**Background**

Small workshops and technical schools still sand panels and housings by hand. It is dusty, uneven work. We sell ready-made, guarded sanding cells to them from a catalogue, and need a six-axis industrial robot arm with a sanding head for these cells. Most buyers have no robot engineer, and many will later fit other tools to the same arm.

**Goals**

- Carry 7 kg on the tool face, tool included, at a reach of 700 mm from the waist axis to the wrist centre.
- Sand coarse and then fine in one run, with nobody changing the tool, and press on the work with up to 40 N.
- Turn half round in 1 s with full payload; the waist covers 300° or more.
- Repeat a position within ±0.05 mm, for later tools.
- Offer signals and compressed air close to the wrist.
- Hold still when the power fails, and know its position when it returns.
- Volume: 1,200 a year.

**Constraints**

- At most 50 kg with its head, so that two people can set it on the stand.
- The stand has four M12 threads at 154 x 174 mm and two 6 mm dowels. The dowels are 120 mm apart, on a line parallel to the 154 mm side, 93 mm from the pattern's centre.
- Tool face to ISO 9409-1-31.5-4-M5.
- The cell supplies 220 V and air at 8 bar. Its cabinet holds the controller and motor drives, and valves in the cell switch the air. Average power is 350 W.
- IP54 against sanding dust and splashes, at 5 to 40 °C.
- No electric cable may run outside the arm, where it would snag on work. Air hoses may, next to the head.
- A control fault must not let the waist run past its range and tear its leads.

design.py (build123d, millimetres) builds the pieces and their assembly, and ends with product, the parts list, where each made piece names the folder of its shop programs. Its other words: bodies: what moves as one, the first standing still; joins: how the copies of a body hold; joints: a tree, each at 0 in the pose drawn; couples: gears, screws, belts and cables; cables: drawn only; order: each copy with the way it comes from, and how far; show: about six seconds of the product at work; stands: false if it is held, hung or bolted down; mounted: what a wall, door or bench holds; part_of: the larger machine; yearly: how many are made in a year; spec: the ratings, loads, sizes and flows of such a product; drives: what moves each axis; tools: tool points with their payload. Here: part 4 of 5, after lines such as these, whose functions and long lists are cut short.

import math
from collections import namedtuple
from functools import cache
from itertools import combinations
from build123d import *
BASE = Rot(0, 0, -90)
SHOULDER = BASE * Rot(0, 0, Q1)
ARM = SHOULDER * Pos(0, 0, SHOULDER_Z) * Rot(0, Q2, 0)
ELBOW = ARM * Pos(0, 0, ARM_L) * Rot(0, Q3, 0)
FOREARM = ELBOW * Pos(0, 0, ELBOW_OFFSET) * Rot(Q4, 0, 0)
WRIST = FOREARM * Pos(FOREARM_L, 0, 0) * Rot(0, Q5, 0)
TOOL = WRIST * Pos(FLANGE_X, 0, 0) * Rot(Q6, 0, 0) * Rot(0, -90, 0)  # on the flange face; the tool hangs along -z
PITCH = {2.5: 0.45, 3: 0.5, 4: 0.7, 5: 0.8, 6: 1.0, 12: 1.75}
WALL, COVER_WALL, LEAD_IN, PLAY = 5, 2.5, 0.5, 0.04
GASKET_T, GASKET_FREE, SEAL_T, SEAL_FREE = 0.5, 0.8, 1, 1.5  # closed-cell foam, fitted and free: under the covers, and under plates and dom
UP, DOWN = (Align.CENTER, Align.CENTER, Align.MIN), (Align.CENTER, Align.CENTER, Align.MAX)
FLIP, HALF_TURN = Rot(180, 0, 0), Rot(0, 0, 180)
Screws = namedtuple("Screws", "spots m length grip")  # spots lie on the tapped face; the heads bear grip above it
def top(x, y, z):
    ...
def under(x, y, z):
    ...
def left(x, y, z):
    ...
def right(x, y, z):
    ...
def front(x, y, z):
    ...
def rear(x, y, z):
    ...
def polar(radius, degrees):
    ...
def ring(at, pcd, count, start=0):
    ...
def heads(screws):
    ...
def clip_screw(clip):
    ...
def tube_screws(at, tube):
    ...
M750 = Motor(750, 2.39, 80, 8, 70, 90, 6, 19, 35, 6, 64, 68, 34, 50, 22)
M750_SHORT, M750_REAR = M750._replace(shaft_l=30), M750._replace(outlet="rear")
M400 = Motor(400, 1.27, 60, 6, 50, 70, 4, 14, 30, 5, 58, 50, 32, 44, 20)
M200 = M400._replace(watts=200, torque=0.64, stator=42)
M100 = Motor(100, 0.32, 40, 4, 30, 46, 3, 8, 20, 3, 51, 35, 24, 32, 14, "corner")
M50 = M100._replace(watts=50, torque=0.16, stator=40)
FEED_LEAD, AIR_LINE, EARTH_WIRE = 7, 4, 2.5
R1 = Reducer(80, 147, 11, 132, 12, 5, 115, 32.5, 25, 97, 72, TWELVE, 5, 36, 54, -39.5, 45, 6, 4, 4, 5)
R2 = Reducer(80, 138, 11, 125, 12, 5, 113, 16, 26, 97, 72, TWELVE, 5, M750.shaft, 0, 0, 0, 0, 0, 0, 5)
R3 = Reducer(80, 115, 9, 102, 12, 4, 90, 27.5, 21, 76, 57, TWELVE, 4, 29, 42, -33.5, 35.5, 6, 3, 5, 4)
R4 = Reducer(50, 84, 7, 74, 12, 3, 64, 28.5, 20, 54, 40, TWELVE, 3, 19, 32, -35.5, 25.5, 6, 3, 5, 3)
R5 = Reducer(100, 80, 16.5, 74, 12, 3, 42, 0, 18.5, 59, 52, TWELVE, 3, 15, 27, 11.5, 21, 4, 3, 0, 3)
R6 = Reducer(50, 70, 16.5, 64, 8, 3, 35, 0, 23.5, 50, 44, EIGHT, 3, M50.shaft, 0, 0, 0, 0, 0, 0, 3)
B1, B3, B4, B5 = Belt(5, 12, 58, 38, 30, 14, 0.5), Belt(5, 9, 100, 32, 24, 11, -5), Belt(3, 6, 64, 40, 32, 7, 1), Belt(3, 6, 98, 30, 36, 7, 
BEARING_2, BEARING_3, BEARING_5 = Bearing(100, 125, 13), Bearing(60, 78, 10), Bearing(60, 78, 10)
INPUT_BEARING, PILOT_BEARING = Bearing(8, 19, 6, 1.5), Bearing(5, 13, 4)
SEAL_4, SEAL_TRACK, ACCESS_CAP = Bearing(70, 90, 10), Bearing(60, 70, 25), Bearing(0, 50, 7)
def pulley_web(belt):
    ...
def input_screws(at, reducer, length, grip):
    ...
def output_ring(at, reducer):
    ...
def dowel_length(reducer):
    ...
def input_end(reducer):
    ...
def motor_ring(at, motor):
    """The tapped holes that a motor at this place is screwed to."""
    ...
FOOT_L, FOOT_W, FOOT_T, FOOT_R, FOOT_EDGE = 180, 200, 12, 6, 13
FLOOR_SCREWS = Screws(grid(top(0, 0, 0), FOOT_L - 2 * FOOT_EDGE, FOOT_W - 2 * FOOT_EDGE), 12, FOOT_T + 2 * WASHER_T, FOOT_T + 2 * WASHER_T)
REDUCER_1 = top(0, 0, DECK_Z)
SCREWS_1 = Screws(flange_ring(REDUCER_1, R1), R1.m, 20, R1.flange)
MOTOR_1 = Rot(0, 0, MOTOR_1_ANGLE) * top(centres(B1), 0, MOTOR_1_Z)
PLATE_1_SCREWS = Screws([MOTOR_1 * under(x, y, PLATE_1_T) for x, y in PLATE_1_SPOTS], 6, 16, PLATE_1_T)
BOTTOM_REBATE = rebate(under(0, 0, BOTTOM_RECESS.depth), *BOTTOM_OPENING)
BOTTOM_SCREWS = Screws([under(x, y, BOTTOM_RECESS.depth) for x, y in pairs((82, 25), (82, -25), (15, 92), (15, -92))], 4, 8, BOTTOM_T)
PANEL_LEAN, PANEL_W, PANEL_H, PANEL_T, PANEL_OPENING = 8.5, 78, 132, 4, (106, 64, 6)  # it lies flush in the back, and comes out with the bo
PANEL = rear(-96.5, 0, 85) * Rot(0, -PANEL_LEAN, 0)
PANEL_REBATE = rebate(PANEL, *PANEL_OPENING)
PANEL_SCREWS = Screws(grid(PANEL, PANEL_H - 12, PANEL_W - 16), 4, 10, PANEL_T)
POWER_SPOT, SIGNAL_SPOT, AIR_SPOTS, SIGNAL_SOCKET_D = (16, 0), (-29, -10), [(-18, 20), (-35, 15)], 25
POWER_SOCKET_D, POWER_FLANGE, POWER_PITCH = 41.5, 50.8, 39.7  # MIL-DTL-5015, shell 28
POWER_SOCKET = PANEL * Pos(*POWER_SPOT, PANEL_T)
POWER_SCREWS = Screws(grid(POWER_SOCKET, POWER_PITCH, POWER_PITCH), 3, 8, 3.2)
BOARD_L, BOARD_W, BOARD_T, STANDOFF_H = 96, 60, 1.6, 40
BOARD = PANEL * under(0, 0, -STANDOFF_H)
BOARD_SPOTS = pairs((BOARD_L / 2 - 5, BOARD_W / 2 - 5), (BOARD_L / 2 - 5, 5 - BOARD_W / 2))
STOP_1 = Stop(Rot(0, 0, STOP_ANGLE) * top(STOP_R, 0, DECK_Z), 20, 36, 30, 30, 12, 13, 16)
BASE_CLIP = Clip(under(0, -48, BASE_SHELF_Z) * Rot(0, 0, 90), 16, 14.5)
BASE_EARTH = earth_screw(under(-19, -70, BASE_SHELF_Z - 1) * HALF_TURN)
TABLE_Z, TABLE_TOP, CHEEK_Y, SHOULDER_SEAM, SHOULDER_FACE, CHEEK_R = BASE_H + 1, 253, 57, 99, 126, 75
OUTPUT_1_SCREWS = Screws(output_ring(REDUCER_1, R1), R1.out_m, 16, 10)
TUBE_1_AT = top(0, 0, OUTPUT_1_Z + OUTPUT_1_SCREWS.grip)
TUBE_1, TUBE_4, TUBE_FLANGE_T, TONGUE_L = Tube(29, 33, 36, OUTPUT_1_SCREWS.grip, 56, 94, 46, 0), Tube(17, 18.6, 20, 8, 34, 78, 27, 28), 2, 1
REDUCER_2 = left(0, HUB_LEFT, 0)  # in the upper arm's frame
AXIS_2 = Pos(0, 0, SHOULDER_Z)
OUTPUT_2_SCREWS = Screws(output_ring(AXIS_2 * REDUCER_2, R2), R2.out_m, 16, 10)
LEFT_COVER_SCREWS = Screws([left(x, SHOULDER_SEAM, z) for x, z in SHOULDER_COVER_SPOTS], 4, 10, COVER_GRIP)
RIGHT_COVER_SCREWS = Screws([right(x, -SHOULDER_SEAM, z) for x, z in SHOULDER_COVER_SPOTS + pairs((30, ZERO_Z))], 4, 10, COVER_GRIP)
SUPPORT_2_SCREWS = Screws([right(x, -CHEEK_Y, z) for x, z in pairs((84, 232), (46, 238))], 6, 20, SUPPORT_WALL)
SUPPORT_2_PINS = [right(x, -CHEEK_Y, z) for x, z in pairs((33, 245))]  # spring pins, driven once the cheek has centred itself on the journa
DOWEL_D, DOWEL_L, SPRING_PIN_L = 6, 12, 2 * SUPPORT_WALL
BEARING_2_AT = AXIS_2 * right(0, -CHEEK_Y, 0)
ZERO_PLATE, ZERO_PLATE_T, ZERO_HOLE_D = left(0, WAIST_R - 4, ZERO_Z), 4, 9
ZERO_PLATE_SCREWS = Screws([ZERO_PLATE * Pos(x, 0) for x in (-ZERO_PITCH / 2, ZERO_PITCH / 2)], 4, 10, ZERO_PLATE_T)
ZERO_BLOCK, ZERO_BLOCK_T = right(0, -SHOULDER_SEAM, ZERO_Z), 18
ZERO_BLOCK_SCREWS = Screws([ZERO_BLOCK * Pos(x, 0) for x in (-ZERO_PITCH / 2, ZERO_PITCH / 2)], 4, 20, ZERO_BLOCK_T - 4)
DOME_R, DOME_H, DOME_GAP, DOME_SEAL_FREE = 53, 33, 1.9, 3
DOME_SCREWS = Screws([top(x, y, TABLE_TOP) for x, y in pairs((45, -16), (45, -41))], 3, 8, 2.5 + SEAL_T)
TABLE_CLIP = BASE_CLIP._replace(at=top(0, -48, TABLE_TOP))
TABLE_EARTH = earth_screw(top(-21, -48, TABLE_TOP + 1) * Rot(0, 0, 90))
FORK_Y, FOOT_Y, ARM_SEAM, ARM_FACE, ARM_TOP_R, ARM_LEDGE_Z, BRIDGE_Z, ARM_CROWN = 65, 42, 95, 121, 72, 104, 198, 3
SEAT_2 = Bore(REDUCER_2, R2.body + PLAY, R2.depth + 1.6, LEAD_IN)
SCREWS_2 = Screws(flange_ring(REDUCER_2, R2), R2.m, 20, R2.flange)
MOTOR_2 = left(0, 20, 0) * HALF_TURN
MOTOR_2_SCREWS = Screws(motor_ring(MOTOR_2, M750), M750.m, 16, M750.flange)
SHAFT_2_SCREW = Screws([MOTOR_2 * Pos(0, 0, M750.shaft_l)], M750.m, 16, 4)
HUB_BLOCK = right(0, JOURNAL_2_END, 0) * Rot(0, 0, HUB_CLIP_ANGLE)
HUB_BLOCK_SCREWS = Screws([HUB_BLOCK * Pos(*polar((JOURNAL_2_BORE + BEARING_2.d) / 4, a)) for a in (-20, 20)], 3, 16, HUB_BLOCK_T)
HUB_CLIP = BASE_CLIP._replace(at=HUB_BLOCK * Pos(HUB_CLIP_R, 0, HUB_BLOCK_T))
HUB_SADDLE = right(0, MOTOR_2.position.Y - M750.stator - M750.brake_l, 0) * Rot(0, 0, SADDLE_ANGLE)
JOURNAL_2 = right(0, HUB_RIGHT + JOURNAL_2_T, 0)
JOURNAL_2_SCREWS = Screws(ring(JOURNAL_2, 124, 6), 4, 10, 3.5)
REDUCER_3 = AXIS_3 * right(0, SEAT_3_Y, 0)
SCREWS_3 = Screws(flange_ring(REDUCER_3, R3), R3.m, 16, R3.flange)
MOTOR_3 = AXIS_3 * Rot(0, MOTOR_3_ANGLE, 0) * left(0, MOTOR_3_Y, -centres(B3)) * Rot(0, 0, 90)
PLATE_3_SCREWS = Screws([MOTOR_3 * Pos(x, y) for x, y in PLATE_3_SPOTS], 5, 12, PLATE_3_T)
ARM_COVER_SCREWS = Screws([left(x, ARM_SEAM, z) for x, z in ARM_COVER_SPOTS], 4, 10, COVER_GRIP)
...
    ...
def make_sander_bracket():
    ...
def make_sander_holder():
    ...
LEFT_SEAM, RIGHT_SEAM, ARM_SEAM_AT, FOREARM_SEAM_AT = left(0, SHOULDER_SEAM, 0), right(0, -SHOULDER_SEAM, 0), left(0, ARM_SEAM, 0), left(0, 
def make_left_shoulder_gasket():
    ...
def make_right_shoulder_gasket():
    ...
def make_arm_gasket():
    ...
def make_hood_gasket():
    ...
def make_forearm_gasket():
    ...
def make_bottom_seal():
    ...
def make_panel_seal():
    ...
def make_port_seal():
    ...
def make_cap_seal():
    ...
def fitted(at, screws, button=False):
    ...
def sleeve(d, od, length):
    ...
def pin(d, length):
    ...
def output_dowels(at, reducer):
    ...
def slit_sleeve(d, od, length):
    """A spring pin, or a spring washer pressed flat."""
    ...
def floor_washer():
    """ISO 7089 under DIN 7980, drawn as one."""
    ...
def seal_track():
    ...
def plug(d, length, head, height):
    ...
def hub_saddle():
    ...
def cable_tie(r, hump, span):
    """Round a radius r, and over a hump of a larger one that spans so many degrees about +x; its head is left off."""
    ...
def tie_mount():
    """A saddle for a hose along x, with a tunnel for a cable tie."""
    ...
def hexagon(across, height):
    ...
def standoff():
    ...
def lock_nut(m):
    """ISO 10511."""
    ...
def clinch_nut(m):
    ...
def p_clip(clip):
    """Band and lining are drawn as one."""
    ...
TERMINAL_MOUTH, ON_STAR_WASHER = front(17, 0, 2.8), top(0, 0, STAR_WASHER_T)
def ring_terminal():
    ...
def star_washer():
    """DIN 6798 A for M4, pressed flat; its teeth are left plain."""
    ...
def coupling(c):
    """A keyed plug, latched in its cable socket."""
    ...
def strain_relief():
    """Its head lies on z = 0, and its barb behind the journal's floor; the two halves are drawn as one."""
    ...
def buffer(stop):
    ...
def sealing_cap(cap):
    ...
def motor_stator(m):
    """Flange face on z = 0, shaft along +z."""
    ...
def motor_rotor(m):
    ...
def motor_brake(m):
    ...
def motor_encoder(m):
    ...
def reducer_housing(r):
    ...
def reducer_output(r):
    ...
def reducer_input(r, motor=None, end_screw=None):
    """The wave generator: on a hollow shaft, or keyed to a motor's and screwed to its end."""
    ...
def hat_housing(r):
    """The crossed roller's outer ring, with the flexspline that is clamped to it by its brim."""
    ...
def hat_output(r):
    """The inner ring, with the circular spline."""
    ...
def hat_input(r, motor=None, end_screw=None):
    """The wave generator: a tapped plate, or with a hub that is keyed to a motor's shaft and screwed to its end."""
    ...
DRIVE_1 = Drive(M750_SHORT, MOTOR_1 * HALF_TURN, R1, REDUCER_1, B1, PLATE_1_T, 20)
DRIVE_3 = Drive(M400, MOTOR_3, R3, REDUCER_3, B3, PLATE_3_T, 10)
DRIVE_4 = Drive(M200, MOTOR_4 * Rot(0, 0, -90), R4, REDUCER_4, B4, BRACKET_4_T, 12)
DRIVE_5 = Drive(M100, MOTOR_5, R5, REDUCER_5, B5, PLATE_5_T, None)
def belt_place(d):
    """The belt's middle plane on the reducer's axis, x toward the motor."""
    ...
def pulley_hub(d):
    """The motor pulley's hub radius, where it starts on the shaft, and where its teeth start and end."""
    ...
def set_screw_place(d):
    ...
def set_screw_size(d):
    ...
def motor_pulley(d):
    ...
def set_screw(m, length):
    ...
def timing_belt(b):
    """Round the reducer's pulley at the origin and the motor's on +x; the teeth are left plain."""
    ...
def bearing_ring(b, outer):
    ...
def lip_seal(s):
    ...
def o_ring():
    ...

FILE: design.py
def panel_socket(d, height, contacts):
    """A round socket screwed into a plate whose face is z = 0."""
    r = d / 2
    with BuildPart() as part:
        revolve(half_section([(0, -12), (r - 2, -12), (r - 2, -6), (r, -6), (r, 0), (r + 4, 0), (r + 4, 3), (r + 2, 3), (r + 2, height - 5), (r + 3.5, height - 5), (r + 3.5, height), (r, height), (r, height - 3), (0, height - 3)]), Axis.Z)
        for radius, count in zip((0.75 * r, 0.4 * r), contacts):
            with Locations((0, 0, height - 3)), PolarLocations(radius, count):
                Hole(0.6, 6)
    return part.part


def power_socket():
    """A box-mounting receptacle on a plate whose face is z = 0; its 1 3/4 - 18 coupling thread is left plain."""
    t, height = POWER_SCREWS.grip, 24
    with BuildPart() as part:
        extrude(pad_face(Pos(), POWER_FLANGE, POWER_FLANGE, 4), t)
        add(turned([(0, -12), (20.6, -12), (20.6, t), (22.2, t), (22.2, height), (19.5, height), (19.5, height - 6), (0, height - 6)]))
        clearance(seen_from(POWER_SOCKET, POWER_SCREWS))
        for row in range(4):
            with Locations((0, 0, height - 6)), PolarLocations(5 * row, 6 * row or 1):
                Hole(0.8, 8)
    return part.part


def blow_nozzle():
    """A push-in nozzle for 4 mm tube, screwed through a plate whose face is z = 0."""
    return turned_part([(NOZZLE_D / 2, -9), (2, -9), (2, -4), (AIR_THREAD / 2, -4), (AIR_THREAD / 2, 0), (4.75, 0), (4.75, 6), (3.5, 6), (3.5, 7), (4.5, 7), (4.5, 8.5), (2, 8.5), (2, 2), (NOZZLE_D / 2, 2)])


def collet(tube, mouth, insert):
    """The profile of a push-in end from its body over the release ring to the tube's stop; mouth is its height, on either side of z = 0."""
    r, out = tube / 2, math.copysign(1, mouth)
    return [(x, mouth - out * z) for x, z in ((r + 1.2, 2.2), (r + 1.2, 1.2), (r + 2.2, 1.2), (r + 2.2, 0), (r, 0), (r, insert), (r - 0.75, insert))]


def bulkhead_union():
    """A collet at each end; its hexagon lies on a plate whose face is z = 0."""
    r = UNION_M / 2
    with BuildPart() as part:
        add(union_nut())
        revolve(half_section([(r, UNION_OUT - 2.2), *collet(AIR_LINE, UNION_OUT, UNION_INSERT), *collet(AIR_LINE, -UNION_IN, UNION_INSERT)[::-1], (r, 2.2 - UNION_IN)]), Axis.Z)
    return part.part


def union_nut():
    with BuildPart() as part:
        add(hexagon(UNION_HEX, UNION_NUT_T))
        Hole(UNION_M / 2)
    return part.part


def push_in_fitting(f):
    """Its hexagon seats on z = 0, and the tube goes in from above."""
    with BuildPart() as body:
        Cylinder(f.body / 2, f.height, align=UP)
        chamfer(body.faces().sort_by(Axis.Z)[-1].edges(), 0.6)
        with BuildSketch():
            RegularPolygon(f.hex / 2, 6, major_radius=False)
        extrude(amount=f.hex_l)
        Cylinder(f.thread / 2, f.thread_l, align=DOWN)
        chamfer(body.faces().sort_by(Axis.Z)[0].edges(), f.pitch * 0.6)
        Hole(f.orifice / 2)
        with Locations((0, 0, f.height)):
            Cylinder(f.tube / 2 + 0.1, f.insert - f.collar, align=DOWN, mode=Mode.SUBTRACT)  # the tube stops here
            Cylinder(f.tube / 2 + 1, 6, align=DOWN, mode=Mode.SUBTRACT)  # room for the collar's sleeve
    return body.part


def release_collar(f):
    with BuildPart() as collar:
        with Locations((0, 0, f.height - 4.5)):
            Cylinder(f.tube / 2 + 0.95, 4.5 + f.collar, align=UP)
        with Locations((0, 0, f.height + 1.1)):
            Cylinder(f.tube / 2 + 2, f.collar - 1.1, align=UP)
        chamfer(collar.faces().sort_by(Axis.Z)[-1].edges(), 0.3)
        post(top(0, 0, f.height + f.collar), f.tube + 0.2, -f.insert, Mode.SUBTRACT)
    return collar.part


def oblong(z0, z1, w, h, r, shrink=0):
    loft([pad_face(Pos(0, 0, z0), w, h, r), pad_face(Pos(0, 0, z1), w - 2 * shrink, h - 2 * shrink, r)], ruled=True)


EXHAUST, PAD_STUD, REGULATOR = front(SHROUD_L / 2 - 0.2, 0, (PAD_T + SHROUD_Z) / 2 + 0.5), under(0, 0, PAD_T), under(INLET_X - 10, 0, INLET_Z - INLET_D / 2)


def sander_housing():
    lever = [(-8, SANDER_H), (22, SANDER_H), (INLET_X - 20, SANDER_H - 3), (INLET_X, SANDER_H - 3)]
    with BuildPart() as part:
        oblong(PAD_T + 1, SHROUD_Z, SHROUD_L - 0.4, SHROUD_W, 7)
        post(top(0, 0, PAD_T), NECK_D, SANDER_H - PAD_T - 4)
        post(front(0, 0, INLET_Z), INLET_D, INLET_X)
        block((INLET_X - 16, INLET_X - 6), (-5, 5), (INLET_Z, SANDER_H - 3))  # throttle valve under the lever's pivot
        extrude(Face(Wire.make_polygon([(x, -7, z) for x, z in lever] + [(x, -7, z + 1.8) for x, z in lever[::-1]])), 14, dir=(0, 1, 0))
        post(EXHAUST, 10, -7, Mode.SUBTRACT)
        post(PAD_STUD, 8, -12, Mode.SUBTRACT)
        post(REGULATOR, 6, -6, Mode.SUBTRACT)
        post(SANDER_SCREWS.spots, SANDER_SCREWS.m, -8, Mode.SUBTRACT)
        post(front(INLET_X, 0, INLET_Z), 8, -30, Mode.SUBTRACT)
    return part.part


def lever_tie():
    """A cable tie round the inlet's barrel holds the throttle lever down."""
    def loop(t):
        (y, z), top_z = polar(INLET_D / 2 + t, 18), SANDER_H - 1.2 + t
        corners = [(y, INLET_Z + z), (7 + t, top_z), (-7 - t, top_z), (-y, INLET_Z + z)]
        ends = [(INLET_X - 19.8, a, b) for a, b in corners]
        return Wire([*Wire.make_polygon(ends, close=False).edges(), Edge.make_three_point_arc(ends[3], (INLET_X - 19.8, 0, INLET_Z - INLET_D / 2 - t), ends[0])])

    with BuildPart() as part:
        extrude(Face(loop(1.2), [loop(0.02)]), 3.6, dir=(1, 0, 0))
    return part.part


def sander_sleeve():
    low, r = SHROUD_Z + BRACKET_T + 3, SANDER_D / 2
    with BuildPart() as part:
        revolve(rounded_face([(0, 0, low), (r - 3, 0, low), (r - 3, 0, low + 9), (r + 1, 0, low + 22), (r + 1, 0, SANDER_H), (0, 0, SANDER_H)], [0, 1, 10, 10, 14, 0]), Axis.Z)
        post(front(0, 0, INLET_Z), INLET_D + 5, r + 4)
        post(top(0, 0, PAD_T), NECK_D, SANDER_H - PAD_T - 4, Mode.SUBTRACT)
        post(front(0, 0, INLET_Z), INLET_D, INLET_X, Mode.SUBTRACT)
    return part.part


def sander_pad():
    with BuildPart() as part:
        oblong(1.5, 9, PAD_L, PAD_W, 4, 1)
        oblong(9, PAD_T, PAD_L - 6, PAD_W - 4, 4, 3)
        post(PAD_STUD, 8, -10)
    return part.part


def sander_facing():
    with BuildPart() as part:
        oblong(0, 1.5, PAD_L, PAD_W, 4)
    return part.part


def sander_exhaust():
    """The red plug in the front of the shroud."""
    with BuildPart() as part:
        extrude(pad_face(EXHAUST, 13, 44, 5), 1.2)
        post(EXHAUST, 10, -6)
    return part.part


SWIVEL_L, FITTING_L, FITTING_REACH = 20, 18, 20
INLET = front(INLET_X, 0, INLET_Z)
AIR_ELBOWS = [at * INLET * Pos(0, 0, SWIVEL_L) * Rot(0, 0, turn) for at, turn in ((SANDER_A, 0), (SANDER_B, -40))]


def sander_swivel():
    return turned_part([(2.5, -8), (4, -8), (4, 0), (9, 0), (9, 3), (12, 3), (12, 14), (9, SWIVEL_L), (5, SWIVEL_L), (5, SWIVEL_L - 9), (2.5, SWIVEL_L - 9)])

def air_elbow():
    """A push-in elbow for 6 mm tube: thread along -z, tube along -x."""
    with BuildPart() as part:
        revolve(half_section([(0, -7), (5, -7), (5, 0), (7.5, 0), (7.5, 7), (6, 7), (6, 9), (9, 9), (9, FITTING_L + 6), (7, FITTING_L + 9), (0, FITTING_L + 9)]), Axis.Z)
        post(rear(0, 0, FITTING_L), 13, FITTING_REACH)
        post(rear(0, 0, FITTING_L), 6, FITTING_REACH, Mode.SUBTRACT)
        post(top(0, 0, -7), 5, FITTING_L + 9, Mode.SUBTRACT)
    return part.part


# ================================================================ assembly
DRIVES = {1: DRIVE_1, 3: DRIVE_3, 4: DRIVE_4, 5: DRIVE_5}
PULLEY_SCREWS = {k: input_screws(d.reducer_at, d.reducer, d.pulley_screw, pulley_web(d.belt)) for k, d in DRIVES.items() if d.pulley_screw}
MOTOR_SCREWS = {k: Screws(motor_ring(at, m), m.m, length, m.flange) for k, at, m, length in
                ((1, MOTOR_1, M750, 14), (3, MOTOR_3, M400, 10), (4, MOTOR_4, M200, 10), (5, MOTOR_5, M100, 8), (6, MOTOR_6, M50, 8))}
OUTPUTS = {1: (SHOULDER * REDUCER_1, R1), 2: (SHOULDER * AXIS_2 * REDUCER_2, R2), 3: (ELBOW * OUTPUT_3, R3), 4: (FOREARM * front(SEAT_4_X, 0, 0), R4), 5: (WRIST * OUTPUT_5, R5), 6: (TOOL * OUTPUT_6, R6)}
BOARD_SCREWS = Screws([BOARD * Pos(x, y) for x, y in BOARD_SPOTS], 3, 6, BOARD_T)
STUDS = [PANEL * under(x, y, PANEL_T) for x, y in BOARD_SPOTS]
AIR_INLETS, AIR_PORTS = [PANEL * Pos(x, y, PANEL_T) for x, y in AIR_SPOTS], [PORTS * Pos(x, y, PORTS_T) for x, y in AIR_PORT_SPOTS]
SANDERS, HOLDERS = (TOOL * SANDER_A, TOOL * SANDER_B), (TOOL * HOLDER_A, TOOL * HOLDER_B)

if __name__ == "__main__":
    assembly = Compound(children=[
        BASE * make_base(),  # Base-1
        *fitted(BASE, FLOOR_SCREWS),  # Floor screw
        *[BASE * spot * Pos(0, 0, FOOT_T) * floor_washer() for spot in FLOOR_SCREWS.spots],  # Floor washer
        BASE * REDUCER_1 * reducer_housing(R1),  # Reducer 1 housing-1
        SHOULDER * REDUCER_1 * reducer_output(R1),  # Reducer 1 output-1
        *output_dowels(*OUTPUTS[1]),  # Output 1 dowel
        BASE * REDUCER_1 * reducer_input(R1),  # Reducer 1 wave generator-1
        *fitted(BASE, SCREWS_1),  # Reducer 1 screw
        BASE * REDUCER_1 * input_end(R1) * make_waist_pulley(),  # Waist pulley-1
        *fitted(BASE, PULLEY_SCREWS[1]),  # Pulley 1 screw
        BASE * DRIVE_1.motor_at * motor_stator(DRIVE_1.motor),  # Motor 1 stator-1
        BASE * DRIVE_1.motor_at * motor_rotor(DRIVE_1.motor),  # Motor 1 rotor-1
        BASE * DRIVE_1.motor_at * motor_brake(DRIVE_1.motor),  # Motor 1 brake-1
        BASE * DRIVE_1.motor_at * motor_encoder(DRIVE_1.motor),  # Motor 1 encoder-1
        *fitted(BASE, MOTOR_SCREWS[1]),  # Motor 1 screw
        BASE * DRIVE_1.motor_at * motor_pulley(DRIVE_1),  # Motor 1 pulley-1
        BASE * DRIVE_1.motor_at * set_screw_place(DRIVE_1) * set_screw(*set_screw_size(DRIVE_1)),  # Motor 1 set screw-1
        BASE * belt_place(DRIVE_1) * timing_belt(B1),  # Belt 1-1
        BASE * MOTOR_1 * make_waist_motor_plate(),  # Waist motor plate-1
        *fitted(BASE, PLATE_1_SCREWS),  # Plate 1 screw
        BASE * STOP_1.at * make_stop_pin(),  # Stop pin-1
        BASE * STOP_1.at * buffer(STOP_1),  # Stop buffer-1
        BASE * BASE_CLIP.at * p_clip(BASE_CLIP),  # Base clip-1
        *fitted(BASE, clip_screw(BASE_CLIP)),  # Base clip screw
        BASE * BASE_EARTH.spots[0] * star_washer(),  # Base earth washer-1
        BASE * BASE_EARTH.spots[0] * ON_STAR_WASHER * ring_terminal(),  # Base earth terminal-1
        *fitted(BASE, BASE_EARTH),  # Base earth screw
        BASE * BOTTOM_REBATE.at * Pos(0, 0, -SEAL_T) * make_bottom_seal(),  # Bottom seal-1
        BASE * BOTTOM * make_bottom_plate(),  # Bottom plate-1
        *fitted(BASE, BOTTOM_SCREWS, True),  # Bottom screw
        *[BASE * at * pin(STUD_D, STUD_L) for at in STUDS],  # Clinch stud
        *[BASE * at * Pos(0, 0, PANEL_T) * standoff() for at in STUDS],  # Standoff
        BASE * BOARD * make_battery_board(),  # Battery board-1
        *fitted(BASE, BOARD_SCREWS),  # Board screw
        BASE * PANEL_REBATE.at * Pos(0, 0, -SEAL_T) * make_panel_seal(),  # Panel seal-1
        BASE * PANEL * make_connector_plate(),  # Connector plate-1
        *fitted(BASE, PANEL_SCREWS),  # Panel screw
        BASE * POWER_SOCKET * power_socket(),  # Power socket-1
        *fitted(BASE, POWER_SCREWS),  # Receptacle screw
        BASE * PANEL * Pos(*SIGNAL_SPOT, PANEL_T) * panel_socket(SIGNAL_SOCKET_D, 16, (20, 8)),  # Signal socket-1
        *[BASE * at * bulkhead_union() for at in AIR_INLETS],  # Air inlet
        *[BASE * at * under(0, 0, -PANEL_T) * union_nut() for at in AIR_INLETS],  # Air inlet nut
        SHOULDER * make_shoulder(),  # Shoulder-1
        *fitted(SHOULDER, OUTPUT_1_SCREWS),  # Output 1 screw
        SHOULDER * TUBE_1_AT * make_waist_tube(),  # Waist tube-1
        *fitted(SHOULDER, tube_screws(TUBE_1_AT, TUBE_1)),  # Waist tube screw
        SHOULDER * TABLE_CLIP.at * p_clip(TABLE_CLIP),  # Table clip-1
        *fitted(SHOULDER, clip_screw(TABLE_CLIP)),  # Table clip screw
        SHOULDER * TABLE_EARTH.spots[0] * star_washer(),  # Table earth washer-1
        SHOULDER * TABLE_EARTH.spots[0] * ON_STAR_WASHER * ring_terminal(),  # Table earth terminal-1
        *fitted(SHOULDER, TABLE_EARTH),  # Table earth screw
        SHOULDER * top(0, 0, TABLE_TOP) * make_dome_gasket(),  # Dome gasket-1
        SHOULDER * right(0, (DOME_GAP + DOME_SEAL_FREE) / 2 - CHEEK_Y, TABLE_TOP + SEAL_FREE) * make_dome_arch_gasket(),  # Dome arch gasket-1
        SHOULDER * make_cable_dome(),  # Cable dome-1
        *fitted(SHOULDER, DOME_SCREWS),  # Dome screw
        SHOULDER * make_shoulder_support(),  # Shoulder support-1
        *fitted(SHOULDER, SUPPORT_2_SCREWS),  # Shoulder support screw
        *[SHOULDER * spot * Pos(0, 0, -SPRING_PIN_L / 2) * slit_sleeve(0.6 * DOWEL_D, DOWEL_D, SPRING_PIN_L) for spot in SUPPORT_2_PINS],  # Shoulder dowel
        SHOULDER * BEARING_2_AT * bearing_ring(BEARING_2, True),  # Bearing 2 outer ring-1
        SHOULDER * BEARING_2_AT * bearing_ring(BEARING_2, False),  # Bearing 2 inner ring-1
        SHOULDER * LEFT_SEAM * make_left_shoulder_gasket(),  # Left shoulder gasket-1
        SHOULDER * make_left_shoulder_cover(),  # Left shoulder cover-1
        *fitted(SHOULDER, LEFT_COVER_SCREWS),  # Left cover screw
        SHOULDER * RIGHT_SEAM * make_right_shoulder_gasket(),  # Right shoulder gasket-1
        SHOULDER * make_right_shoulder_cover(),  # Right shoulder cover-1
        *fitted(SHOULDER, RIGHT_COVER_SCREWS),  # Right cover screw
        SHOULDER * ZERO_PLATE * make_zero_plate(),  # Zero plate-1
        *fitted(SHOULDER, ZERO_PLATE_SCREWS, True),  # Zero plate screw
        SHOULDER * ZERO_PLATE * Pos(0, 0, ZERO_PLATE_T) * plug(ZERO_HOLE_D + 0.2, ZERO_PLATE_T - 0.5, ZERO_HOLE_D + 1.5, 1),  # Zero bung-1
        SHOULDER * ZERO_BLOCK * make_zero_block(),  # Zero block-1
        *fitted(SHOULDER, ZERO_BLOCK_SCREWS),  # Zero block screw
        ARM * make_upper_arm(),  # Upper arm-1
        ARM * REDUCER_2 * reducer_housing(R2),  # Reducer 2 housing-1
        SHOULDER * AXIS_2 * REDUCER_2 * reducer_output(R2),  # Reducer 2 output-1
        *output_dowels(*OUTPUTS[2]),  # Output 2 dowel
        ARM * REDUCER_2 * HALF_TURN * reducer_input(R2, M750, seen_from(REDUCER_2, SHAFT_2_SCREW)),  # Reducer 2 wave generator-1
        *fitted(ARM, SHAFT_2_SCREW),  # Shaft 2 screw
        *fitted(ARM, SCREWS_2),  # Reducer 2 screw
        *fitted(SHOULDER, OUTPUT_2_SCREWS),  # Output 2 screw
        ARM * REDUCER_2 * Pos(0, 0, -(SEAT_2.depth + R2.depth) / 2) * o_ring(),  # O ring-1
        ARM * MOTOR_2 * motor_stator(M750_REAR),  # Motor 2 stator-1
        ARM * MOTOR_2 * motor_rotor(M750_REAR),  # Motor 2 rotor-1
        ARM * MOTOR_2 * motor_brake(M750_REAR),  # Motor 2 brake-1
        ARM * MOTOR_2 * motor_encoder(M750_REAR),  # Motor 2 encoder-1
        *fitted(ARM, MOTOR_2_SCREWS),  # Motor 2 screw
        ARM * JOURNAL_2 * make_shoulder_journal(),  # Shoulder journal-1
        *fitted(ARM, JOURNAL_2_SCREWS),  # Journal 2 screw
        ARM * HUB_SADDLE * hub_saddle(),  # Hub saddle-1
        ARM * HUB_BLOCK * make_hub_clip_block(),  # Hub clip block-1
        *fitted(ARM, HUB_BLOCK_SCREWS),  # Hub block screw
        ARM * HUB_CLIP.at * p_clip(HUB_CLIP),  # Hub clip-1
        *fitted(ARM, clip_screw(HUB_CLIP)),  # Hub clip screw
        ARM * REDUCER_3 * reducer_housing(R3),  # Reducer 3 housing-1
        ELBOW * OUTPUT_3 * reducer_output(R3),  # Reducer 3 output-1
        *output_dowels(*OUTPUTS[3]),  # Output 3 dowel
        ARM * REDUCER_3 * reducer_input(R3),  # Reducer 3 wave generator-1
        *fitted(ARM, SCREWS_3),  # Reducer 3 screw
        ARM * REDUCER_3 * input_end(R3) * make_elbow_pulley(),  # Elbow pulley-1
        *fitted(ARM, PULLEY_SCREWS[3]),  # Pulley 3 screw
        ARM * DRIVE_3.motor_at * motor_stator(DRIVE_3.motor),  # Motor 3 stator-1
        ARM * DRIVE_3.motor_at * motor_rotor(DRIVE_3.motor),  # Motor 3 rotor-1
        ARM * DRIVE_3.motor_at * motor_brake(DRIVE_3.motor),  # Motor 3 brake-1
        ARM * DRIVE_3.motor_at * motor_encoder(DRIVE_3.motor),  # Motor 3 encoder-1
        *fitted(ARM, MOTOR_SCREWS[3]),  # Motor 3 screw
        ARM * DRIVE_3.motor_at * motor_pulley(DRIVE_3),  # Motor 3 pulley-1
        ARM * DRIVE_3.motor_at * set_screw_place(DRIVE_3) * set_screw(*set_screw_size(DRIVE_3)),  # Motor 3 set screw-1
        ARM * belt_place(DRIVE_3) * timing_belt(B3),  # Belt 3-1
        ARM * MOTOR_3 * make_elbow_motor_plate(),  # Elbow motor plate-1
        *fitted(ARM, PLATE_3_SCREWS),  # Plate 3 screw
        ARM * make_arm_support(),  # Arm support-1
        *fitted(ARM, SUPPORT_3_SCREWS),  # Arm support screw
        *[ARM * spot * Pos(0, 0, -DOWEL_L / 2) * pin(DOWEL_D, DOWEL_L) for spot in SUPPORT_3_DOWELS],  # Arm dowel
        ARM * JOURNAL_3_AT * make_elbow_journal(),  # Elbow journal-1
        *fitted(ARM, JOURNAL_3_SCREWS),  # Journal 3 screw
        ARM * JOURNAL_3_AT * Pos(0, 0, JOURNAL_3.flange_t) * make_elbow_sleeve(),  # Elbow sleeve-1
        ARM * ARM_CLIP.at * p_clip(ARM_CLIP),  # Arm clip-1
        *fitted(ARM, clip_screw(ARM_CLIP)),  # Arm clip screw
        ARM * ARM_EARTH.spots[0] * star_washer(),  # Arm earth washer-1
        ARM * ARM_EARTH.spots[0] * ON_STAR_WASHER * ring_terminal(),  # Arm earth terminal-1
        *fitted(ARM, ARM_EARTH),  # Arm earth screw
        ARM * STOP_3.at * make_elbow_stop_pin(),  # Elbow stop pin-1
        ARM * STOP_3.at * buffer(STOP_3),  # Elbow stop buffer-1
        *[ARM * left(0, y, 0) * make_arm_gasket() for y in (ARM_SEAM, -ARM_SEAM - GASKET_FREE)],  # Arm gasket
        ARM * make_left_arm_cover(),  # Left arm cover-1
        ARM * make_right_arm_cover(),  # Right arm cover-1
        *fitted(ARM, ARM_COVER_SCREWS),  # Left arm cover screw
        *fitted(ARM, SUPPORT_COVER_SCREWS),  # Right arm cover screw
        ELBOW * make_elbow(),  # Elbow-1
        *fitted(ELBOW, OUTPUT_3_SCREWS),  # Output 3 screw
        ELBOW * BEARING_3_AT * bearing_ring(BEARING_3, True),  # Bearing 3 outer ring-1
        ELBOW * BEARING_3_AT * bearing_ring(BEARING_3, False),  # Bearing 3 inner ring-1
        ELBOW * REDUCER_4 * reducer_housing(R4),  # Reducer 4 housing-1
        FOREARM * front(SEAT_4_X, 0, 0) * reducer_output(R4),  # Reducer 4 output-1
        *output_dowels(*OUTPUTS[4]),  # Output 4 dowel
        ELBOW * REDUCER_4 * reducer_input(R4),  # Reducer 4 wave generator-1
        *fitted(ELBOW, SCREWS_4),  # Reducer 4 screw
        ELBOW * REDUCER_4 * input_end(R4) * make_roll_pulley(),  # Roll pulley-1
        *fitted(ELBOW, PULLEY_SCREWS[4]),  # Pulley 4 screw
        ELBOW * DRIVE_4.motor_at * motor_stator(DRIVE_4.motor),  # Motor 4 stator-1
        ELBOW * DRIVE_4.motor_at * motor_rotor(DRIVE_4.motor),  # Motor 4 rotor-1
        ELBOW * DRIVE_4.motor_at * motor_brake(DRIVE_4.motor),  # Motor 4 brake-1
        ELBOW * DRIVE_4.motor_at * motor_encoder(DRIVE_4.motor),  # Motor 4 encoder-1
        *fitted(ELBOW, MOTOR_SCREWS[4]),  # Motor 4 screw
        ELBOW * DRIVE_4.motor_at * motor_pulley(DRIVE_4),  # Motor 4 pulley-1
        ELBOW * DRIVE_4.motor_at * set_screw_place(DRIVE_4) * set_screw(*set_screw_size(DRIVE_4)),  # Motor 4 set screw-1
        ELBOW * belt_place(DRIVE_4) * timing_belt(B4),  # Belt 4-1
        ELBOW * ELBOW_CLIP.at * p_clip(ELBOW_CLIP),  # Elbow clip-1
        *fitted(ELBOW, clip_screw(ELBOW_CLIP)),  # Elbow clip screw
        ELBOW * ELBOW_EARTH.spots[0] * star_washer(),  # Elbow earth washer-1
        ELBOW * ELBOW_EARTH.spots[0] * ON_STAR_WASHER * ring_terminal(),  # Elbow earth terminal-1
        *fitted(ELBOW, ELBOW_EARTH),  # Elbow earth screw
        ELBOW * MOTOR_4 * make_roll_motor_bracket(),  # Roll motor bracket-1
        *fitted(ELBOW, BRACKET_4_SCREWS),  # Plate 4 screw
        ELBOW * NOSE_BORE.at * lip_seal(SEAL_4),  # Roll seal-1
        ELBOW * HOOD_SEAM * make_hood_gasket(),  # Hood gasket-1
        ELBOW * HOOD_SEAM * make_elbow_hood(),  # Elbow hood-1
        *fitted(ELBOW, HOOD_SCREWS),  # Hood screw
        ELBOW * CLAMP_BASE * make_clamp_base(),  # Clamp base-1
        *fitted(ELBOW, EYE_SCREWS),  # Clamp base screw
        ELBOW * TIE_MOUNT_SCREW.spots[0] * tie_mount(),  # Hose saddle-1
        *fitted(ELBOW, TIE_MOUNT_SCREW, True),  # Hose saddle screw
        FOREARM * make_forearm(),  # Forearm-1
        *fitted(FOREARM, OUTPUT_4_SCREWS),  # Output 4 screw
        FOREARM * front(FOREARM_X - SEAL_TRACK.w, 0, 0) * seal_track(),  # Seal track-1
        FOREARM * TUBE_4_AT * make_roll_tube(),  # Roll tube-1
        *fitted(FOREARM, tube_screws(TUBE_4_AT, TUBE_4)),  # Roll tube screw
        FOREARM * ROLL_TIE * cable_tie(ROLL_BUNDLE_D / 2, TUBE_4.head / 2 - PLAY, 180),  # Roll tie-1
        FOREARM * ACCESS.at * Pos(0, 0, -ACCESS.depth) * sealing_cap(ACCESS_CAP),  # Access cap-1
        FOREARM * REDUCER_5 * hat_housing(R5),  # Reducer 5 housing-1
        WRIST * OUTPUT_5 * hat_output(R5),  # Reducer 5 output-1

        *output_dowels(*OUTPUTS[5]),  # Output 5 dowel
        FOREARM * REDUCER_5 * hat_input(R5),  # Reducer 5 wave generator-1
        *fitted(FOREARM, SCREWS_5, True),  # Reducer 5 screw
        FOREARM * CARRIER * make_pitch_carrier(),  # Pitch carrier-1
        *fitted(FOREARM, CARRIER_SCREWS),  # Carrier screw
        FOREARM * INPUT_5 * make_pitch_input_shaft(),  # Pitch input shaft-1
        *fitted(FOREARM, INPUT_5_SCREWS),  # Input shaft screw
        FOREARM * INPUT_BEARING_AT * bearing_ring(INPUT_BEARING, True),  # Input bearing outer ring-1
        FOREARM * INPUT_BEARING_AT * bearing_ring(INPUT_BEARING, False),  # Input bearing inner ring-1
        FOREARM * INPUT_5 * make_pitch_pulley(),  # Pitch pulley-1
        *[FOREARM * INPUT_5 * at * set_screw(PITCH_SET_SCREWS.m, PITCH_SET_SCREWS.length) for at in heads(PITCH_SET_SCREWS)],  # Pulley 5 screw
        FOREARM * DRIVE_5.motor_at * motor_stator(DRIVE_5.motor),  # Motor 5 stator-1
        FOREARM * DRIVE_5.motor_at * motor_rotor(DRIVE_5.motor),  # Motor 5 rotor-1
        FOREARM * DRIVE_5.motor_at * motor_brake(DRIVE_5.motor),  # Motor 5 brake-1
        FOREARM * DRIVE_5.motor_at * motor_encoder(DRIVE_5.motor),  # Motor 5 encoder-1
        *fitted(FOREARM, MOTOR_SCREWS[5]),  # Motor 5 screw
        FOREARM * DRIVE_5.motor_at * motor_pulley(DRIVE_5),  # Motor 5 pulley-1
        FOREARM * DRIVE_5.motor_at * set_screw_place(DRIVE_5) * set_screw(*set_screw_size(DRIVE_5)),  # Motor 5 set screw-1
        FOREARM * belt_place(DRIVE_5) * timing_belt(B5),  # Belt 5-1
        FOREARM * MOTOR_5 * make_pitch_motor_plate(),  # Pitch motor plate-1
        *fitted(FOREARM, PLATE_5_SCREWS),  # Plate 5 screw
        FOREARM * BEARING_5_AT * bearing_ring(BEARING_5, True),  # Bearing 5 outer ring-1
        FOREARM * BEARING_5_AT * bearing_ring(BEARING_5, False),  # Bearing 5 inner ring-1
        FOREARM * WRIST_CLIP.at * p_clip(WRIST_CLIP),  # Wrist clip-1
        *fitted(FOREARM, clip_screw(WRIST_CLIP)),  # Wrist clip screw
        FOREARM * FOREARM_EARTH.spots[0] * star_washer(),  # Forearm earth washer-1
        FOREARM * FOREARM_EARTH.spots[0] * ON_STAR_WASHER * ring_terminal(),  # Forearm earth terminal-1
        *fitted(FOREARM, FOREARM_EARTH),  # Forearm earth screw
        FOREARM * POWER_COUPLING.at * coupling(POWER_COUPLING),  # Motor 6 coupling-1
        FOREARM * ENCODER_COUPLING.at * coupling(ENCODER_COUPLING),  # Encoder 6 coupling-1
        *[FOREARM * side * FOREARM_SEAM_AT * make_forearm_gasket() for side in (Pos(), FLIP)],  # Forearm gasket
        *[FOREARM * side * make_forearm_cover() for side in (Pos(), FLIP)],  # Forearm cover
        *fitted(FOREARM, FOREARM_LEFT_SCREWS),  # Left forearm screw
        FOREARM * FEED_SPACER * sleeve(SPACER_BORE, SPACER_D, SPACER_L),  # Feed clip spacer-1
        FOREARM * FEED_CLIP.at * p_clip(FEED_CLIP),  # Feed clip-1
        *fitted(FOREARM, clip_screw(FEED_CLIP)),  # Feed clip screw
        *fitted(FOREARM, FOREARM_RIGHT_SCREWS),  # Right forearm screw
        FOREARM * PORTS_REBATE.at * Pos(0, 0, -SEAL_T) * make_port_seal(),  # Port seal-1
        FOREARM * PORTS * make_port_plate(),  # Port plate-1
        *fitted(FOREARM, PORTS_SCREWS),  # Port plate screw
        FOREARM * PORTS * Pos(*USER_SOCKET_SPOT, PORTS_T) * panel_socket(USER_SOCKET_D, 16, (9, 3)),  # User socket-1
        *[FOREARM * at * bulkhead_union() for at in AIR_PORTS],  # Air port
        *[FOREARM * at * under(0, 0, -PORTS_T) * union_nut() for at in AIR_PORTS],  # Air port nut
        *[FOREARM * PORTS * Pos(x, y, PORTS_T) * plug(AIR_THREAD, 4, 9.5, 5) for x, y in SPARE_PORT_SPOTS],  # Port blank
        WRIST * make_wrist(),  # Wrist-1
        *fitted(WRIST, OUTPUT_5_SCREWS, True),  # Output 5 screw
        WRIST * PILOT_BEARING_AT * bearing_ring(PILOT_BEARING, True),  # Pilot bearing outer ring-1
        WRIST * PILOT_BEARING_AT * bearing_ring(PILOT_BEARING, False),  # Pilot bearing inner ring-1
        WRIST * JOURNAL_5 * make_wrist_journal(),  # Wrist journal-1
        *fitted(WRIST, JOURNAL_5_SCREWS, True),  # Journal 5 screw
        WRIST * JOURNAL_5 * GRIP * strain_relief(),  # Wrist strain relief-1
        WRIST * WRIST_EARTH.spots[0] * star_washer(),  # Wrist earth washer-1
        WRIST * WRIST_EARTH.spots[0] * ON_STAR_WASHER * ring_terminal(),  # Wrist earth terminal-1
        *fitted(WRIST, WRIST_EARTH),  # Wrist earth screw
        WRIST * CAP_REBATE.at * Pos(0, 0, -SEAL_T) * make_cap_seal(),  # Cap seal-1
        WRIST * CAP * make_wrist_cap(),  # Wrist cap-1
        *fitted(WRIST, CAP_SCREWS, True),  # Cap screw
        WRIST * ADAPTER * make_motor_adapter(),  # Motor adapter-1
        *fitted(WRIST, ADAPTER_SCREWS, True),  # Adapter screw
        WRIST * MOTOR_6 * motor_stator(M50),  # Motor 6 stator-1
        WRIST * MOTOR_6 * motor_rotor(M50),  # Motor 6 rotor-1
        WRIST * MOTOR_6 * motor_brake(M50),  # Motor 6 brake-1
        WRIST * MOTOR_6 * motor_encoder(M50),  # Motor 6 encoder-1
        *fitted(WRIST, MOTOR_SCREWS[6]),  # Motor 6 screw
        WRIST * REDUCER_6 * REDUCER_6_TURN * hat_housing(R6),  # Reducer 6 housing-1
        TOOL * OUTPUT_6 * hat_output(R6),  # Reducer 6 output-1
        *output_dowels(*OUTPUTS[6]),  # Output 6 dowel
        WRIST * REDUCER_6 * MOTOR_6_TURN * hat_input(R6, M50, seen_from(REDUCER_6, SHAFT_6_SCREW)),  # Reducer 6 wave generator-1
        *fitted(WRIST, SHAFT_6_SCREW),  # Shaft 6 screw
        *fitted(WRIST, SCREWS_6),  # Reducer 6 screw
        TOOL * make_tool_flange(),  # Tool flange-1
        *fitted(TOOL, FLANGE_SCREWS),  # Output 6 screw
        TOOL * FLANGE_DOWEL_AT * Pos(0, 0, -FLANGE_DOWEL) * pin(FLANGE_DOWEL, 2 * FLANGE_DOWEL),  # Flange dowel-1
        TOOL * make_tool_stem(),  # Tool stem-1
        *fitted(TOOL, STEM_SCREWS),  # Stem screw
        TOOL * make_sander_bracket(),  # Sander bracket-1
        *[TOOL * at * clinch_nut(FOOT_SCREWS.m) for at in CLINCH_NUTS],  # Clinch nut
        *fitted(TOOL, FOOT_SCREWS),  # Bracket screw
        *[at * make_sander_holder() for at in HOLDERS],  # Sander holder
        *[copy for at in HOLDERS for copy in fitted(at, HOLDER_SCREWS)],  # Holder screw
        *[at * spot * lock_nut(HOLDER_SCREWS.m) for at in HOLDERS for spot in HOLDER_NUTS],  # Holder nut
        SANDERS[0] * sander_housing(),  # Coarse sander housing-1
        SANDERS[0] * sander_sleeve(),  # Coarse sander sleeve-1
        SANDERS[0] * sander_pad(),  # Coarse sander pad-1
        SANDERS[0] * sander_facing(),  # Coarse sander facing-1
        SANDERS[0] * sander_exhaust(),  # Coarse sander exhaust-1
        SANDERS[0] * INLET * sander_swivel(),  # Coarse sander swivel-1
        SANDERS[0] * INLET * sleeve(18, INLET_D - 1, 3),  # Coarse sander ring-1
        SANDERS[0] * REGULATOR * plug(6, 6, 12, 8),  # Coarse sander regulator-1
        SANDERS[1] * sander_housing(),  # Fine sander housing-1
        SANDERS[1] * sander_sleeve(),  # Fine sander sleeve-1
        SANDERS[1] * sander_pad(),  # Fine sander pad-1
        SANDERS[1] * sander_facing(),  # Fine sander facing-1
        SANDERS[1] * sander_exhaust(),  # Fine sander exhaust-1
        SANDERS[1] * INLET * sander_swivel(),  # Fine sander swivel-1
        SANDERS[1] * INLET * sleeve(18, INLET_D - 1, 3),  # Fine sander ring-1
        SANDERS[1] * REGULATOR * plug(6, 6, 12, 8),  # Fine sander regulator-1
        *[at * lever_tie() for at in SANDERS],  # Lever tie
        *[TOOL * at * air_elbow() for at in AIR_ELBOWS],  # Air elbow
        *[copy for at in SANDERS for copy in fitted(at, SANDER_SCREWS)],  # Sander screw
        *[HOLDERS[0] * at * blow_nozzle() for at in NOZZLES],  # Blow nozzle
        TOOL * MANIFOLD * make_air_manifold(),  # Air manifold-1
        *[TOOL * MANIFOLD * port * push_in_fitting(fitting) for fitting, port in MANIFOLD_PORTS[:2]],  # Sander fitting
        *[TOOL * MANIFOLD * port * release_collar(fitting) for fitting, port in MANIFOLD_PORTS[:2]],  # Sander fitting collar
        *[TOOL * MANIFOLD * port * push_in_fitting(fitting) for fitting, port in MANIFOLD_PORTS[2:]],  # Nozzle fitting
        *[TOOL * MANIFOLD * port * release_collar(fitting) for fitting, port in MANIFOLD_PORTS[2:]],  # Nozzle fitting collar
        *[TOOL * MANIFOLD * inlet * push_in_fitting(FEED_FITTING) for inlet in MANIFOLD_INLETS],  # Feed fitting
        *[TOOL * MANIFOLD * inlet * release_collar(FEED_FITTING) for inlet in MANIFOLD_INLETS],  # Feed fitting collar
        TOOL * MANIFOLD * GALLERY * plug(GALLERY_PLUG, 4, 9.5, 5),  # Gallery plug-1
        *fitted(TOOL, MANIFOLD_SCREWS),  # Manifold screw
        TOOL * HEAD_CLIP.at * p_clip(HEAD_CLIP),  # Head clip-1
        *fitted(TOOL, clip_screw(HEAD_CLIP)),  # Head clip screw
        TOOL * HEAD_CLIP_HOLE * under(0, 0, -BRACKET_T) * lock_nut(HEAD_CLIP.m),  # Head clip nut-1
    ])

# ================================================================ product
pieces, members = {}, {}


def made(name, material, finish, count=1):
    pieces[name] = {"folder": name.lower().replace(" ", "_"), "material": material, "finish": finish}
    return [f"{name}-{k + 1}" for k in range(count)]


def bought(name, sold_as, count=1, **more):
    pieces[name] = {"bought": sold_as, **more}
    return [f"{name}-{k + 1}" for k in range(count)]


def thread(at, d, length, male=False, pitch=None):
    return {"male": male, "d": d, "pitch": pitch or PITCH[d], "from": list(at.position), "to": list((at * Pos(0, 0, -length)).position)}


def way(at):
    return [round(v, 6) for v in at.z_axis.direction]


def point(at):
    return [round(v, 3) for v in at.position]


def put(body, copies, at=None, travel=40, **more):
    """A step of the order: these copies of a body come in along the z of a place."""
    members.setdefault(body, []).extend(c for c in copies if c[0] != "@")
    return {"put": copies, **({"from": way(at), "travel": travel} if at else {}), **more}


def cap_screws(name, screws, button=False, **more):
    return bought(name, f"ISO{7380 if button else 4762} M{screws.m}x{screws.length}", len(screws.spots), **more)


def screw_in(body, name, link, screws, button=False, **more):
    """Screws come in along their axis, from outside the robot."""
    return put(body, cap_screws(name, screws, button, **more), link * screws.spots[0], screws.length + 2)


def from_the_side(body, copies, link, spots, lift):
    """Under an overhang, each copy is brought in toward the link's z axis and then along its own."""
    outward = lambda spot: Pos(Vector(spot.position.X, spot.position.Y).normalized() * 60)
    return [put(body, [copy], path=[list((link * spot).z_axis.direction * lift), list((link * outward(spot)).position - link.position)]) for copy, spot in zip(copies, spots)]


def moved(at, *moves):
    return [list((at * Pos(move)).position - at.position) for move in moves]


def group(name, steps, at, travel, moves=None):
    """Steps built aside, then brought in as one: along the z of a place, or by moves in that place's frame."""
    return [{"group": name, "steps": steps}, {"put": ["@" + name], **({"path": moved(at, *moves)} if moves else {"from": way(at), "travel": travel})}]


def servo(k, m, body):
    sold_as = f"AC servo motor {m.watts} W 220 V, {m.torque} N m, {m.frame} frame, 24 V spring brake, 17 bit multi-turn encoder"
    if k not in DRIVES:  # its shaft stands in the reducer's grease
        sold_as += ", shaft with oil seal"
    grams = {750: 2900, 400: 1600, 200: 1200, 100: 600, 50: 480}[m.watts]
    part = lambda name, share, material, finish, **more: bought(f"Motor {k} {name}", sold_as, material=material, finish=finish, grams=round(share * grams), **more)
    fixed = part("stator", 0.52, "steel", "black paint") + part("brake", 0.22, "steel", "grey steel") + part("encoder", 0.04, "PA6-GF30", "black plastic")
    rotor = part("rotor", 0.22, "steel", "bright steel", threads=[thread(top(0, 0, m.shaft_l), m.m, 2.5 * m.m)])
    members.setdefault(body, []).extend(fixed)
    members.setdefault(f"motor {k} rotor", []).extend(rotor)
    return {"put": fixed + rotor}


def strain_wave(k, r, kind, grams, body, output):
    sold_as = f"strain wave reducer, {kind}, {r.ratio} to 1, with crossed roller output bearing"
    part = lambda name, share, finish, threads: bought(f"Reducer {k} {name}", sold_as, material="alloy steel", finish=finish, grams=round(share * grams), threads=threads)
    parts = {body: part("housing", 0.68, "blackened steel", []),
             output: part("output", 0.17, "bright steel", [thread(s, r.out_m, 1.5 * r.out_m + 2) for s in output_ring(Pos(), r)]),
             f"reducer {k} input" if r.in_d else f"motor {k} rotor": part("wave generator", 0.15, "bright steel", [thread(s, r.in_m, 1.5 * r.in_m + 1) for s in ring(input_end(r), r.in_pcd, r.in_n)])}
    for name, copies in parts.items():
        members.setdefault(name, []).extend(copies)
    return {"put": sum(parts.values(), [])}


def dowelled(k, body):
    """The dowel in a link clocks it on its reducer's output, and takes what the screws' friction doesn't."""
    at, r = OUTPUTS[k]
    return put(body, bought(f"Output {k} dowel", f"ISO2338 {r.dowel}x{dowel_length(r)}"), at * FLIP, dowel_length(r))


def reducer_steps(k, name, link, unit, at, travel):
    d, turning = DRIVES[k], f"reducer {k} input"
    steps = [unit, put(turning, made(f"{name} pulley", WROUGHT, "aluminium"), link * d.reducer_at * FLIP, 12), screw_in(turning, f"Pulley {k} screw", link, PULLEY_SCREWS[k])]
    return group(f"reducer {k}", steps, at, travel)


def motor_steps(k, plate, link, body, screws, travel=140, moves=None):
    """With the motor slid inward, the endless belt goes between the pulleys and over the end of the motor's, and then slides onto the reducer's, which has no flange."""
    d, turning = DRIVES[k], f"motor {k} rotor"
    at, (m, length), b = link * d.motor_at, set_screw_size(d), d.belt
    pulley = bought(f"Motor {k} pulley", f"timing pulley HTD {b.pitch}M, {b.driver} teeth, {b.width} mm belt, bore {d.motor.shaft}, keyway", material="aluminium 6061", finish="aluminium",
                    threads=[thread(set_screw_place(d) * Pos(0, 0, pulley_hub(d)[0] - set_screw_place(d).position.X), m, pulley_hub(d)[0] - set_screw_place(d).position.X + length)])
    steps = [servo(k, d.motor, body), put(body, made(plate, STEEL, "zinc steel"), at, 100), screw_in(body, f"Motor {k} screw", link, MOTOR_SCREWS[k]),
             put(turning, pulley, at), put(turning, bought(f"Motor {k} set screw", f"ISO4026 M{m}x{length}"), at * set_screw_place(d), 12)]
    belt = bought(f"Belt {k}", f"timing belt round-tooth {b.pitch} mm, {b.width} wide, endless, {b.teeth * b.pitch} long, {b.teeth} teeth", material="rubber", finish="black rubber", flexible=True)
    return [*group(f"motor {k}", steps, at, travel, moves), put(body, cap_screws(f"Plate {k} screw", screws), link * screws.spots[0], 160), put(body, belt, in_place="wound")]


def bearing(name, b, code, grams, outer_body, inner_body, at, play="C4"):
    kind = f"{'thin section ' * (b.d > 10)}ball bearing {code}-2RS {play}"
    rings = [bought(f"{name} {side} ring", f"{kind}, sealed, {b.d} x {b.od} x {b.w}", material="bearing steel", finish="ground steel", grams=grams / 2) for side in ("outer", "inner")]
    members.setdefault(inner_body, []).extend(rings[1])
    return {**put(outer_body, rings[0], at, b.w + 8), "put": rings[0] + rings[1]}


def cover(body, shell, seal, link, screws, screw_name):
    at = link * screws.spots[0]
    made(shell[:-2], "ABS", WHITE)
    made(seal[:-2], *FOAM)
    return [put(body, [seal], at, 60), put(body, [shell], at, 60), screw_in(body, screw_name, link, screws, finish="zinc steel")]


def clipped(body, name, link, clip, travel=30):
    """A P-clip a little smaller than its bundle. A clip or a tie grips the harness on each side of a joint, so that the length between takes the twist."""
    if clip.m == 5:
        band = bought(f"{name} clip", f"P-clip {clip.d} mm, band 12 wide, rubber-lined steel, M5", material="rubber", finish="black rubber", grams=clip.d / 2, flexible=True)  # a steel band in a rubber lining
    else:
        band = bought(f"{name} clip", f"nylon P-clip {clip.d} mm, {clip.width} wide, M{clip.m}, black", material="PA6", finish="black plastic", flexible=True)
    return [put(body, band, link * clip.at, travel), screw_in(body, f"{name} clip screw", link, clip_screw(clip))]


def earthed(body, name, link, screws, moves=None):
    """The lug lies on a bare spot face, over a serrated washer; its screw goes in dry."""
    washer = bought(f"{name} earth washer", "serrated lock washer DIN 6798 A 4.3", material="spring steel", finish="zinc steel")
    terminal = bought(f"{name} earth terminal", "insulated ring lug for an M4 screw and two 1.5 mm2 wires", material="copper, tinned", finish="tin", grams=1)
    lug = put(body, terminal, path=moved(link, *moves)) if moves else put(body, terminal, link * screws.spots[0], 10)
    return [put(body, washer, link * screws.spots[0], 10), lug, screw_in(body, f"{name} earth screw", link, screws, finish="zinc steel")]


def tied(body, name, length):
    return put(body, bought(f"{name} tie", f"cable tie {TIE_W} x {length}, nylon, 180 N", material="PA6", finish="black plastic", flexible=True), in_place="tied")


def stop_steps(body, name, stop, material, link):
    bush = bought(f"{name} buffer", f"polyurethane bush for a {stop.tip} pin, {stop.buffer} x {stop.reach}, 95 Shore A", material="TPU", finish="#d8a020 plastic")
    return [put(body, made(f"{name} pin", material, "blackened steel"), link * stop.at, stop.sunk + stop.shank_l + 20), put(body, bush, link * stop.at, 25)]


def socket(name, sold_as, d, grams):
    return bought(name, sold_as, material="brass", finish="nickel", grams=grams, threads=[thread(Pos(), d, 6, True, 1.5 if d > 20 else 1)])


def union_steps(body, name, at):
    """Two bulkhead unions go through a plate from outside, and get their nuts inside."""
    unions = bought(name, f"push-in bulkhead union M{UNION_M} x 1, {AIR_LINE} mm tube at both ends, 10 bar", 2, material="brass", finish="nickel", grams=11, threads=[thread(Pos(), UNION_M, UNION_IN - 2.2, True, 1)])
    nuts = bought(f"{name} nut", f"lock nut M{UNION_M} x 1, {UNION_HEX} across flats, brass", 2, material="brass", finish="nickel", threads=[thread(FLIP, UNION_M, UNION_NUT_T, pitch=1)])
    return [put(body, unions, at, UNION_IN + 5), put(body, nuts, at * FLIP, UNION_IN)]


def fitting_steps(name, f, body_grams, collar_grams, at=TOOL):
    sold_as = f"push-in pneumatic fitting {f.name}, {f.tube} mm tube, straight, 10 bar"
    bodies = bought(name, sold_as, 2, material="brass", finish="nickel", grams=body_grams, threads=[thread(Pos(), f.thread, f.thread_l, True, f.pitch)])
    collars = bought(f"{name} collar", sold_as, 2, material="pom", finish="black plastic", grams=collar_grams)
    return [put("flange", list(unit), at, 15) for unit in zip(bodies, collars)]


def blanks(name, count):
    return bought(name, "blanking screw M6 with sealing ring", count, material="brass", finish="nickel", threads=[thread(Pos(), AIR_THREAD, 4, True)])

def sander(k, grade, grit):
    """Sander k in its holder, bolted to the bracket."""
    sold_as, at, holder = f"air orbital sander {PAD_W} x {PAD_L}, 6 bar, 10000 rpm, with P{grit} facing", SANDERS[k], HOLDERS[k]
    looks = [("housing", "aluminium", "#d4d4d6 paint", 400, [*(thread(s, 4, 8) for s in SANDER_SCREWS.spots), thread(PAD_STUD, 8, 12, pitch=1), thread(INLET, 8, 10, pitch=1), thread(REGULATOR, 6, 6)]),
             ("sleeve", "rubber", "#d8261c plastic", 35, []), ("pad", "PA6", "#c8222c plastic", 60, [thread(PAD_STUD, 8, 10, True, 1)]),
             ("facing", "PA6", "#26262a plastic", 8, []), ("exhaust", "PA6", "#c8423c plastic", 1, []), ("swivel", "steel", "blackened steel", 30, [thread(top(0, 0, SWIVEL_L), 10, 9, pitch=1), thread(Pos(), 8, 8, True, 1)]),
             ("ring", "brass", "brass", 6, []), ("regulator", "PA6", "black plastic", 1, [thread(Pos(), 6, 6, True)])]
    unit = [bought(f"{grade} sander {name}", sold_as, material=material, finish=finish, grams=grams, threads=threads)[0] for name, material, finish, grams, threads in looks]
    elbow = bought("Air elbow", "push-in elbow M10 x 1, 6 mm tube", 2, material="PBT", finish="black plastic", grams=18, threads=[thread(Pos(), 10, 7, True, 1)])[k]
    screws = bought("Sander screw", "ISO4762 M4x10", 8, finish="zinc steel")[4 * k:4 * k + 4]
    tie = bought("Lever tie", "cable tie 3.6 x 140, nylon, 180 N", 2, material="PA6", finish="white plastic", flexible=True)[k]
    bolts, nuts = (bought(name, sold, 4, finish="zinc steel")[2 * k:2 * k + 2] for name, sold in (("Holder screw", f"ISO4762 M5x{HOLDER_SCREWS.length}"), ("Holder nut", "ISO10511 M5")))
    steps = [put("flange", unit), put("flange", [made("Sander holder", SHEET, "aluminium", 2)[k]], holder * rear(0, 0, 0), 100), put("flange", screws, at, 12), put("flange", [elbow], at * INLET, 12),
             put("flange", [tie], in_place="tied")]
    if grade == "Coarse":
        nozzles = bought("Blow nozzle", f"push-in blow nozzle {NOZZLE_D} mm, M6, 4 mm tube", len(NOZZLES), material="brass", finish="nickel", grams=4, threads=[thread(Pos(), AIR_THREAD, 4, True)])
        steps.append(put("flange", nozzles, holder, 15))
    return [*group(f"sander {k + 1}", steps, TOOL * FROM_FRONT, 150), put("flange", bolts, TOOL * rear(0, 0, 0), 40),
            *(put("flange", [nut], path=moved(holder, (9, 0, 0), (0, side * 30, 0))) for nut, side in zip(nuts, (-1, 1)))]


CAST, WROUGHT, SHEET, STEEL, ACETAL, WHITE = "aluminium A356", "aluminium 6061-T6", "aluminium 5052-H32", "mild steel S235", "acetal (POM)", "#ececef paint"
FOAM = "foam", "grey rubber"  # closed-cell EPDM
FROM_LEFT, FROM_RIGHT, FROM_FRONT = left(0, 0, 0), right(0, 0, 0), front(0, 0, 0)

# Every screw of a drive or casting and of the sanding head, but for the earth screws, goes in with thread locker, and the reducers' flanges and the cheeks' joints get flange sealant.
order = [
    put("base", made("Base", CAST, WHITE)),
    *reducer_steps(1, "Waist", BASE, strain_wave(1, R1, "hollow unit 32", 4000, "base", "shoulder"), BASE, 80),
    screw_in("base", "Reducer 1 screw", BASE, SCREWS_1),
    *motor_steps(1, "Waist motor plate", BASE, "base", PLATE_1_SCREWS, moves=[(3, 0, 0), (0, 0, -21), (35, 0, 0), (0, 0, -160)]),
    *clipped("base", "Base", BASE, BASE_CLIP),
    *earthed("base", "Base", BASE, BASE_EARTH),
    *stop_steps("base", "Stop", STOP_1, STEEL, BASE),
    *group("shoulder", [put("shoulder", made("Shoulder", CAST, WHITE)), dowelled(1, "shoulder"), dowelled(2, "shoulder")], BASE, 40),
    screw_in("shoulder", "Output 1 screw", SHOULDER, OUTPUT_1_SCREWS),
    put("shoulder", made("Waist tube", ACETAL, "white plastic"), BASE, 320),
    screw_in("shoulder", "Waist tube screw", SHOULDER, tube_screws(TUBE_1_AT, TUBE_1)),
    *clipped("shoulder", "Table", SHOULDER, TABLE_CLIP),
    *earthed("shoulder", "Table", SHOULDER, TABLE_EARTH),
    put("shoulder", made("Dome gasket", *FOAM), BASE, 220),
    put("shoulder", made("Cable dome", "ABS", WHITE), BASE, 220),
    screw_in("shoulder", "Dome screw", SHOULDER, DOME_SCREWS, finish="zinc steel"),
    put("shoulder", made("Dome arch gasket", *FOAM), ARM * FROM_RIGHT, 80),
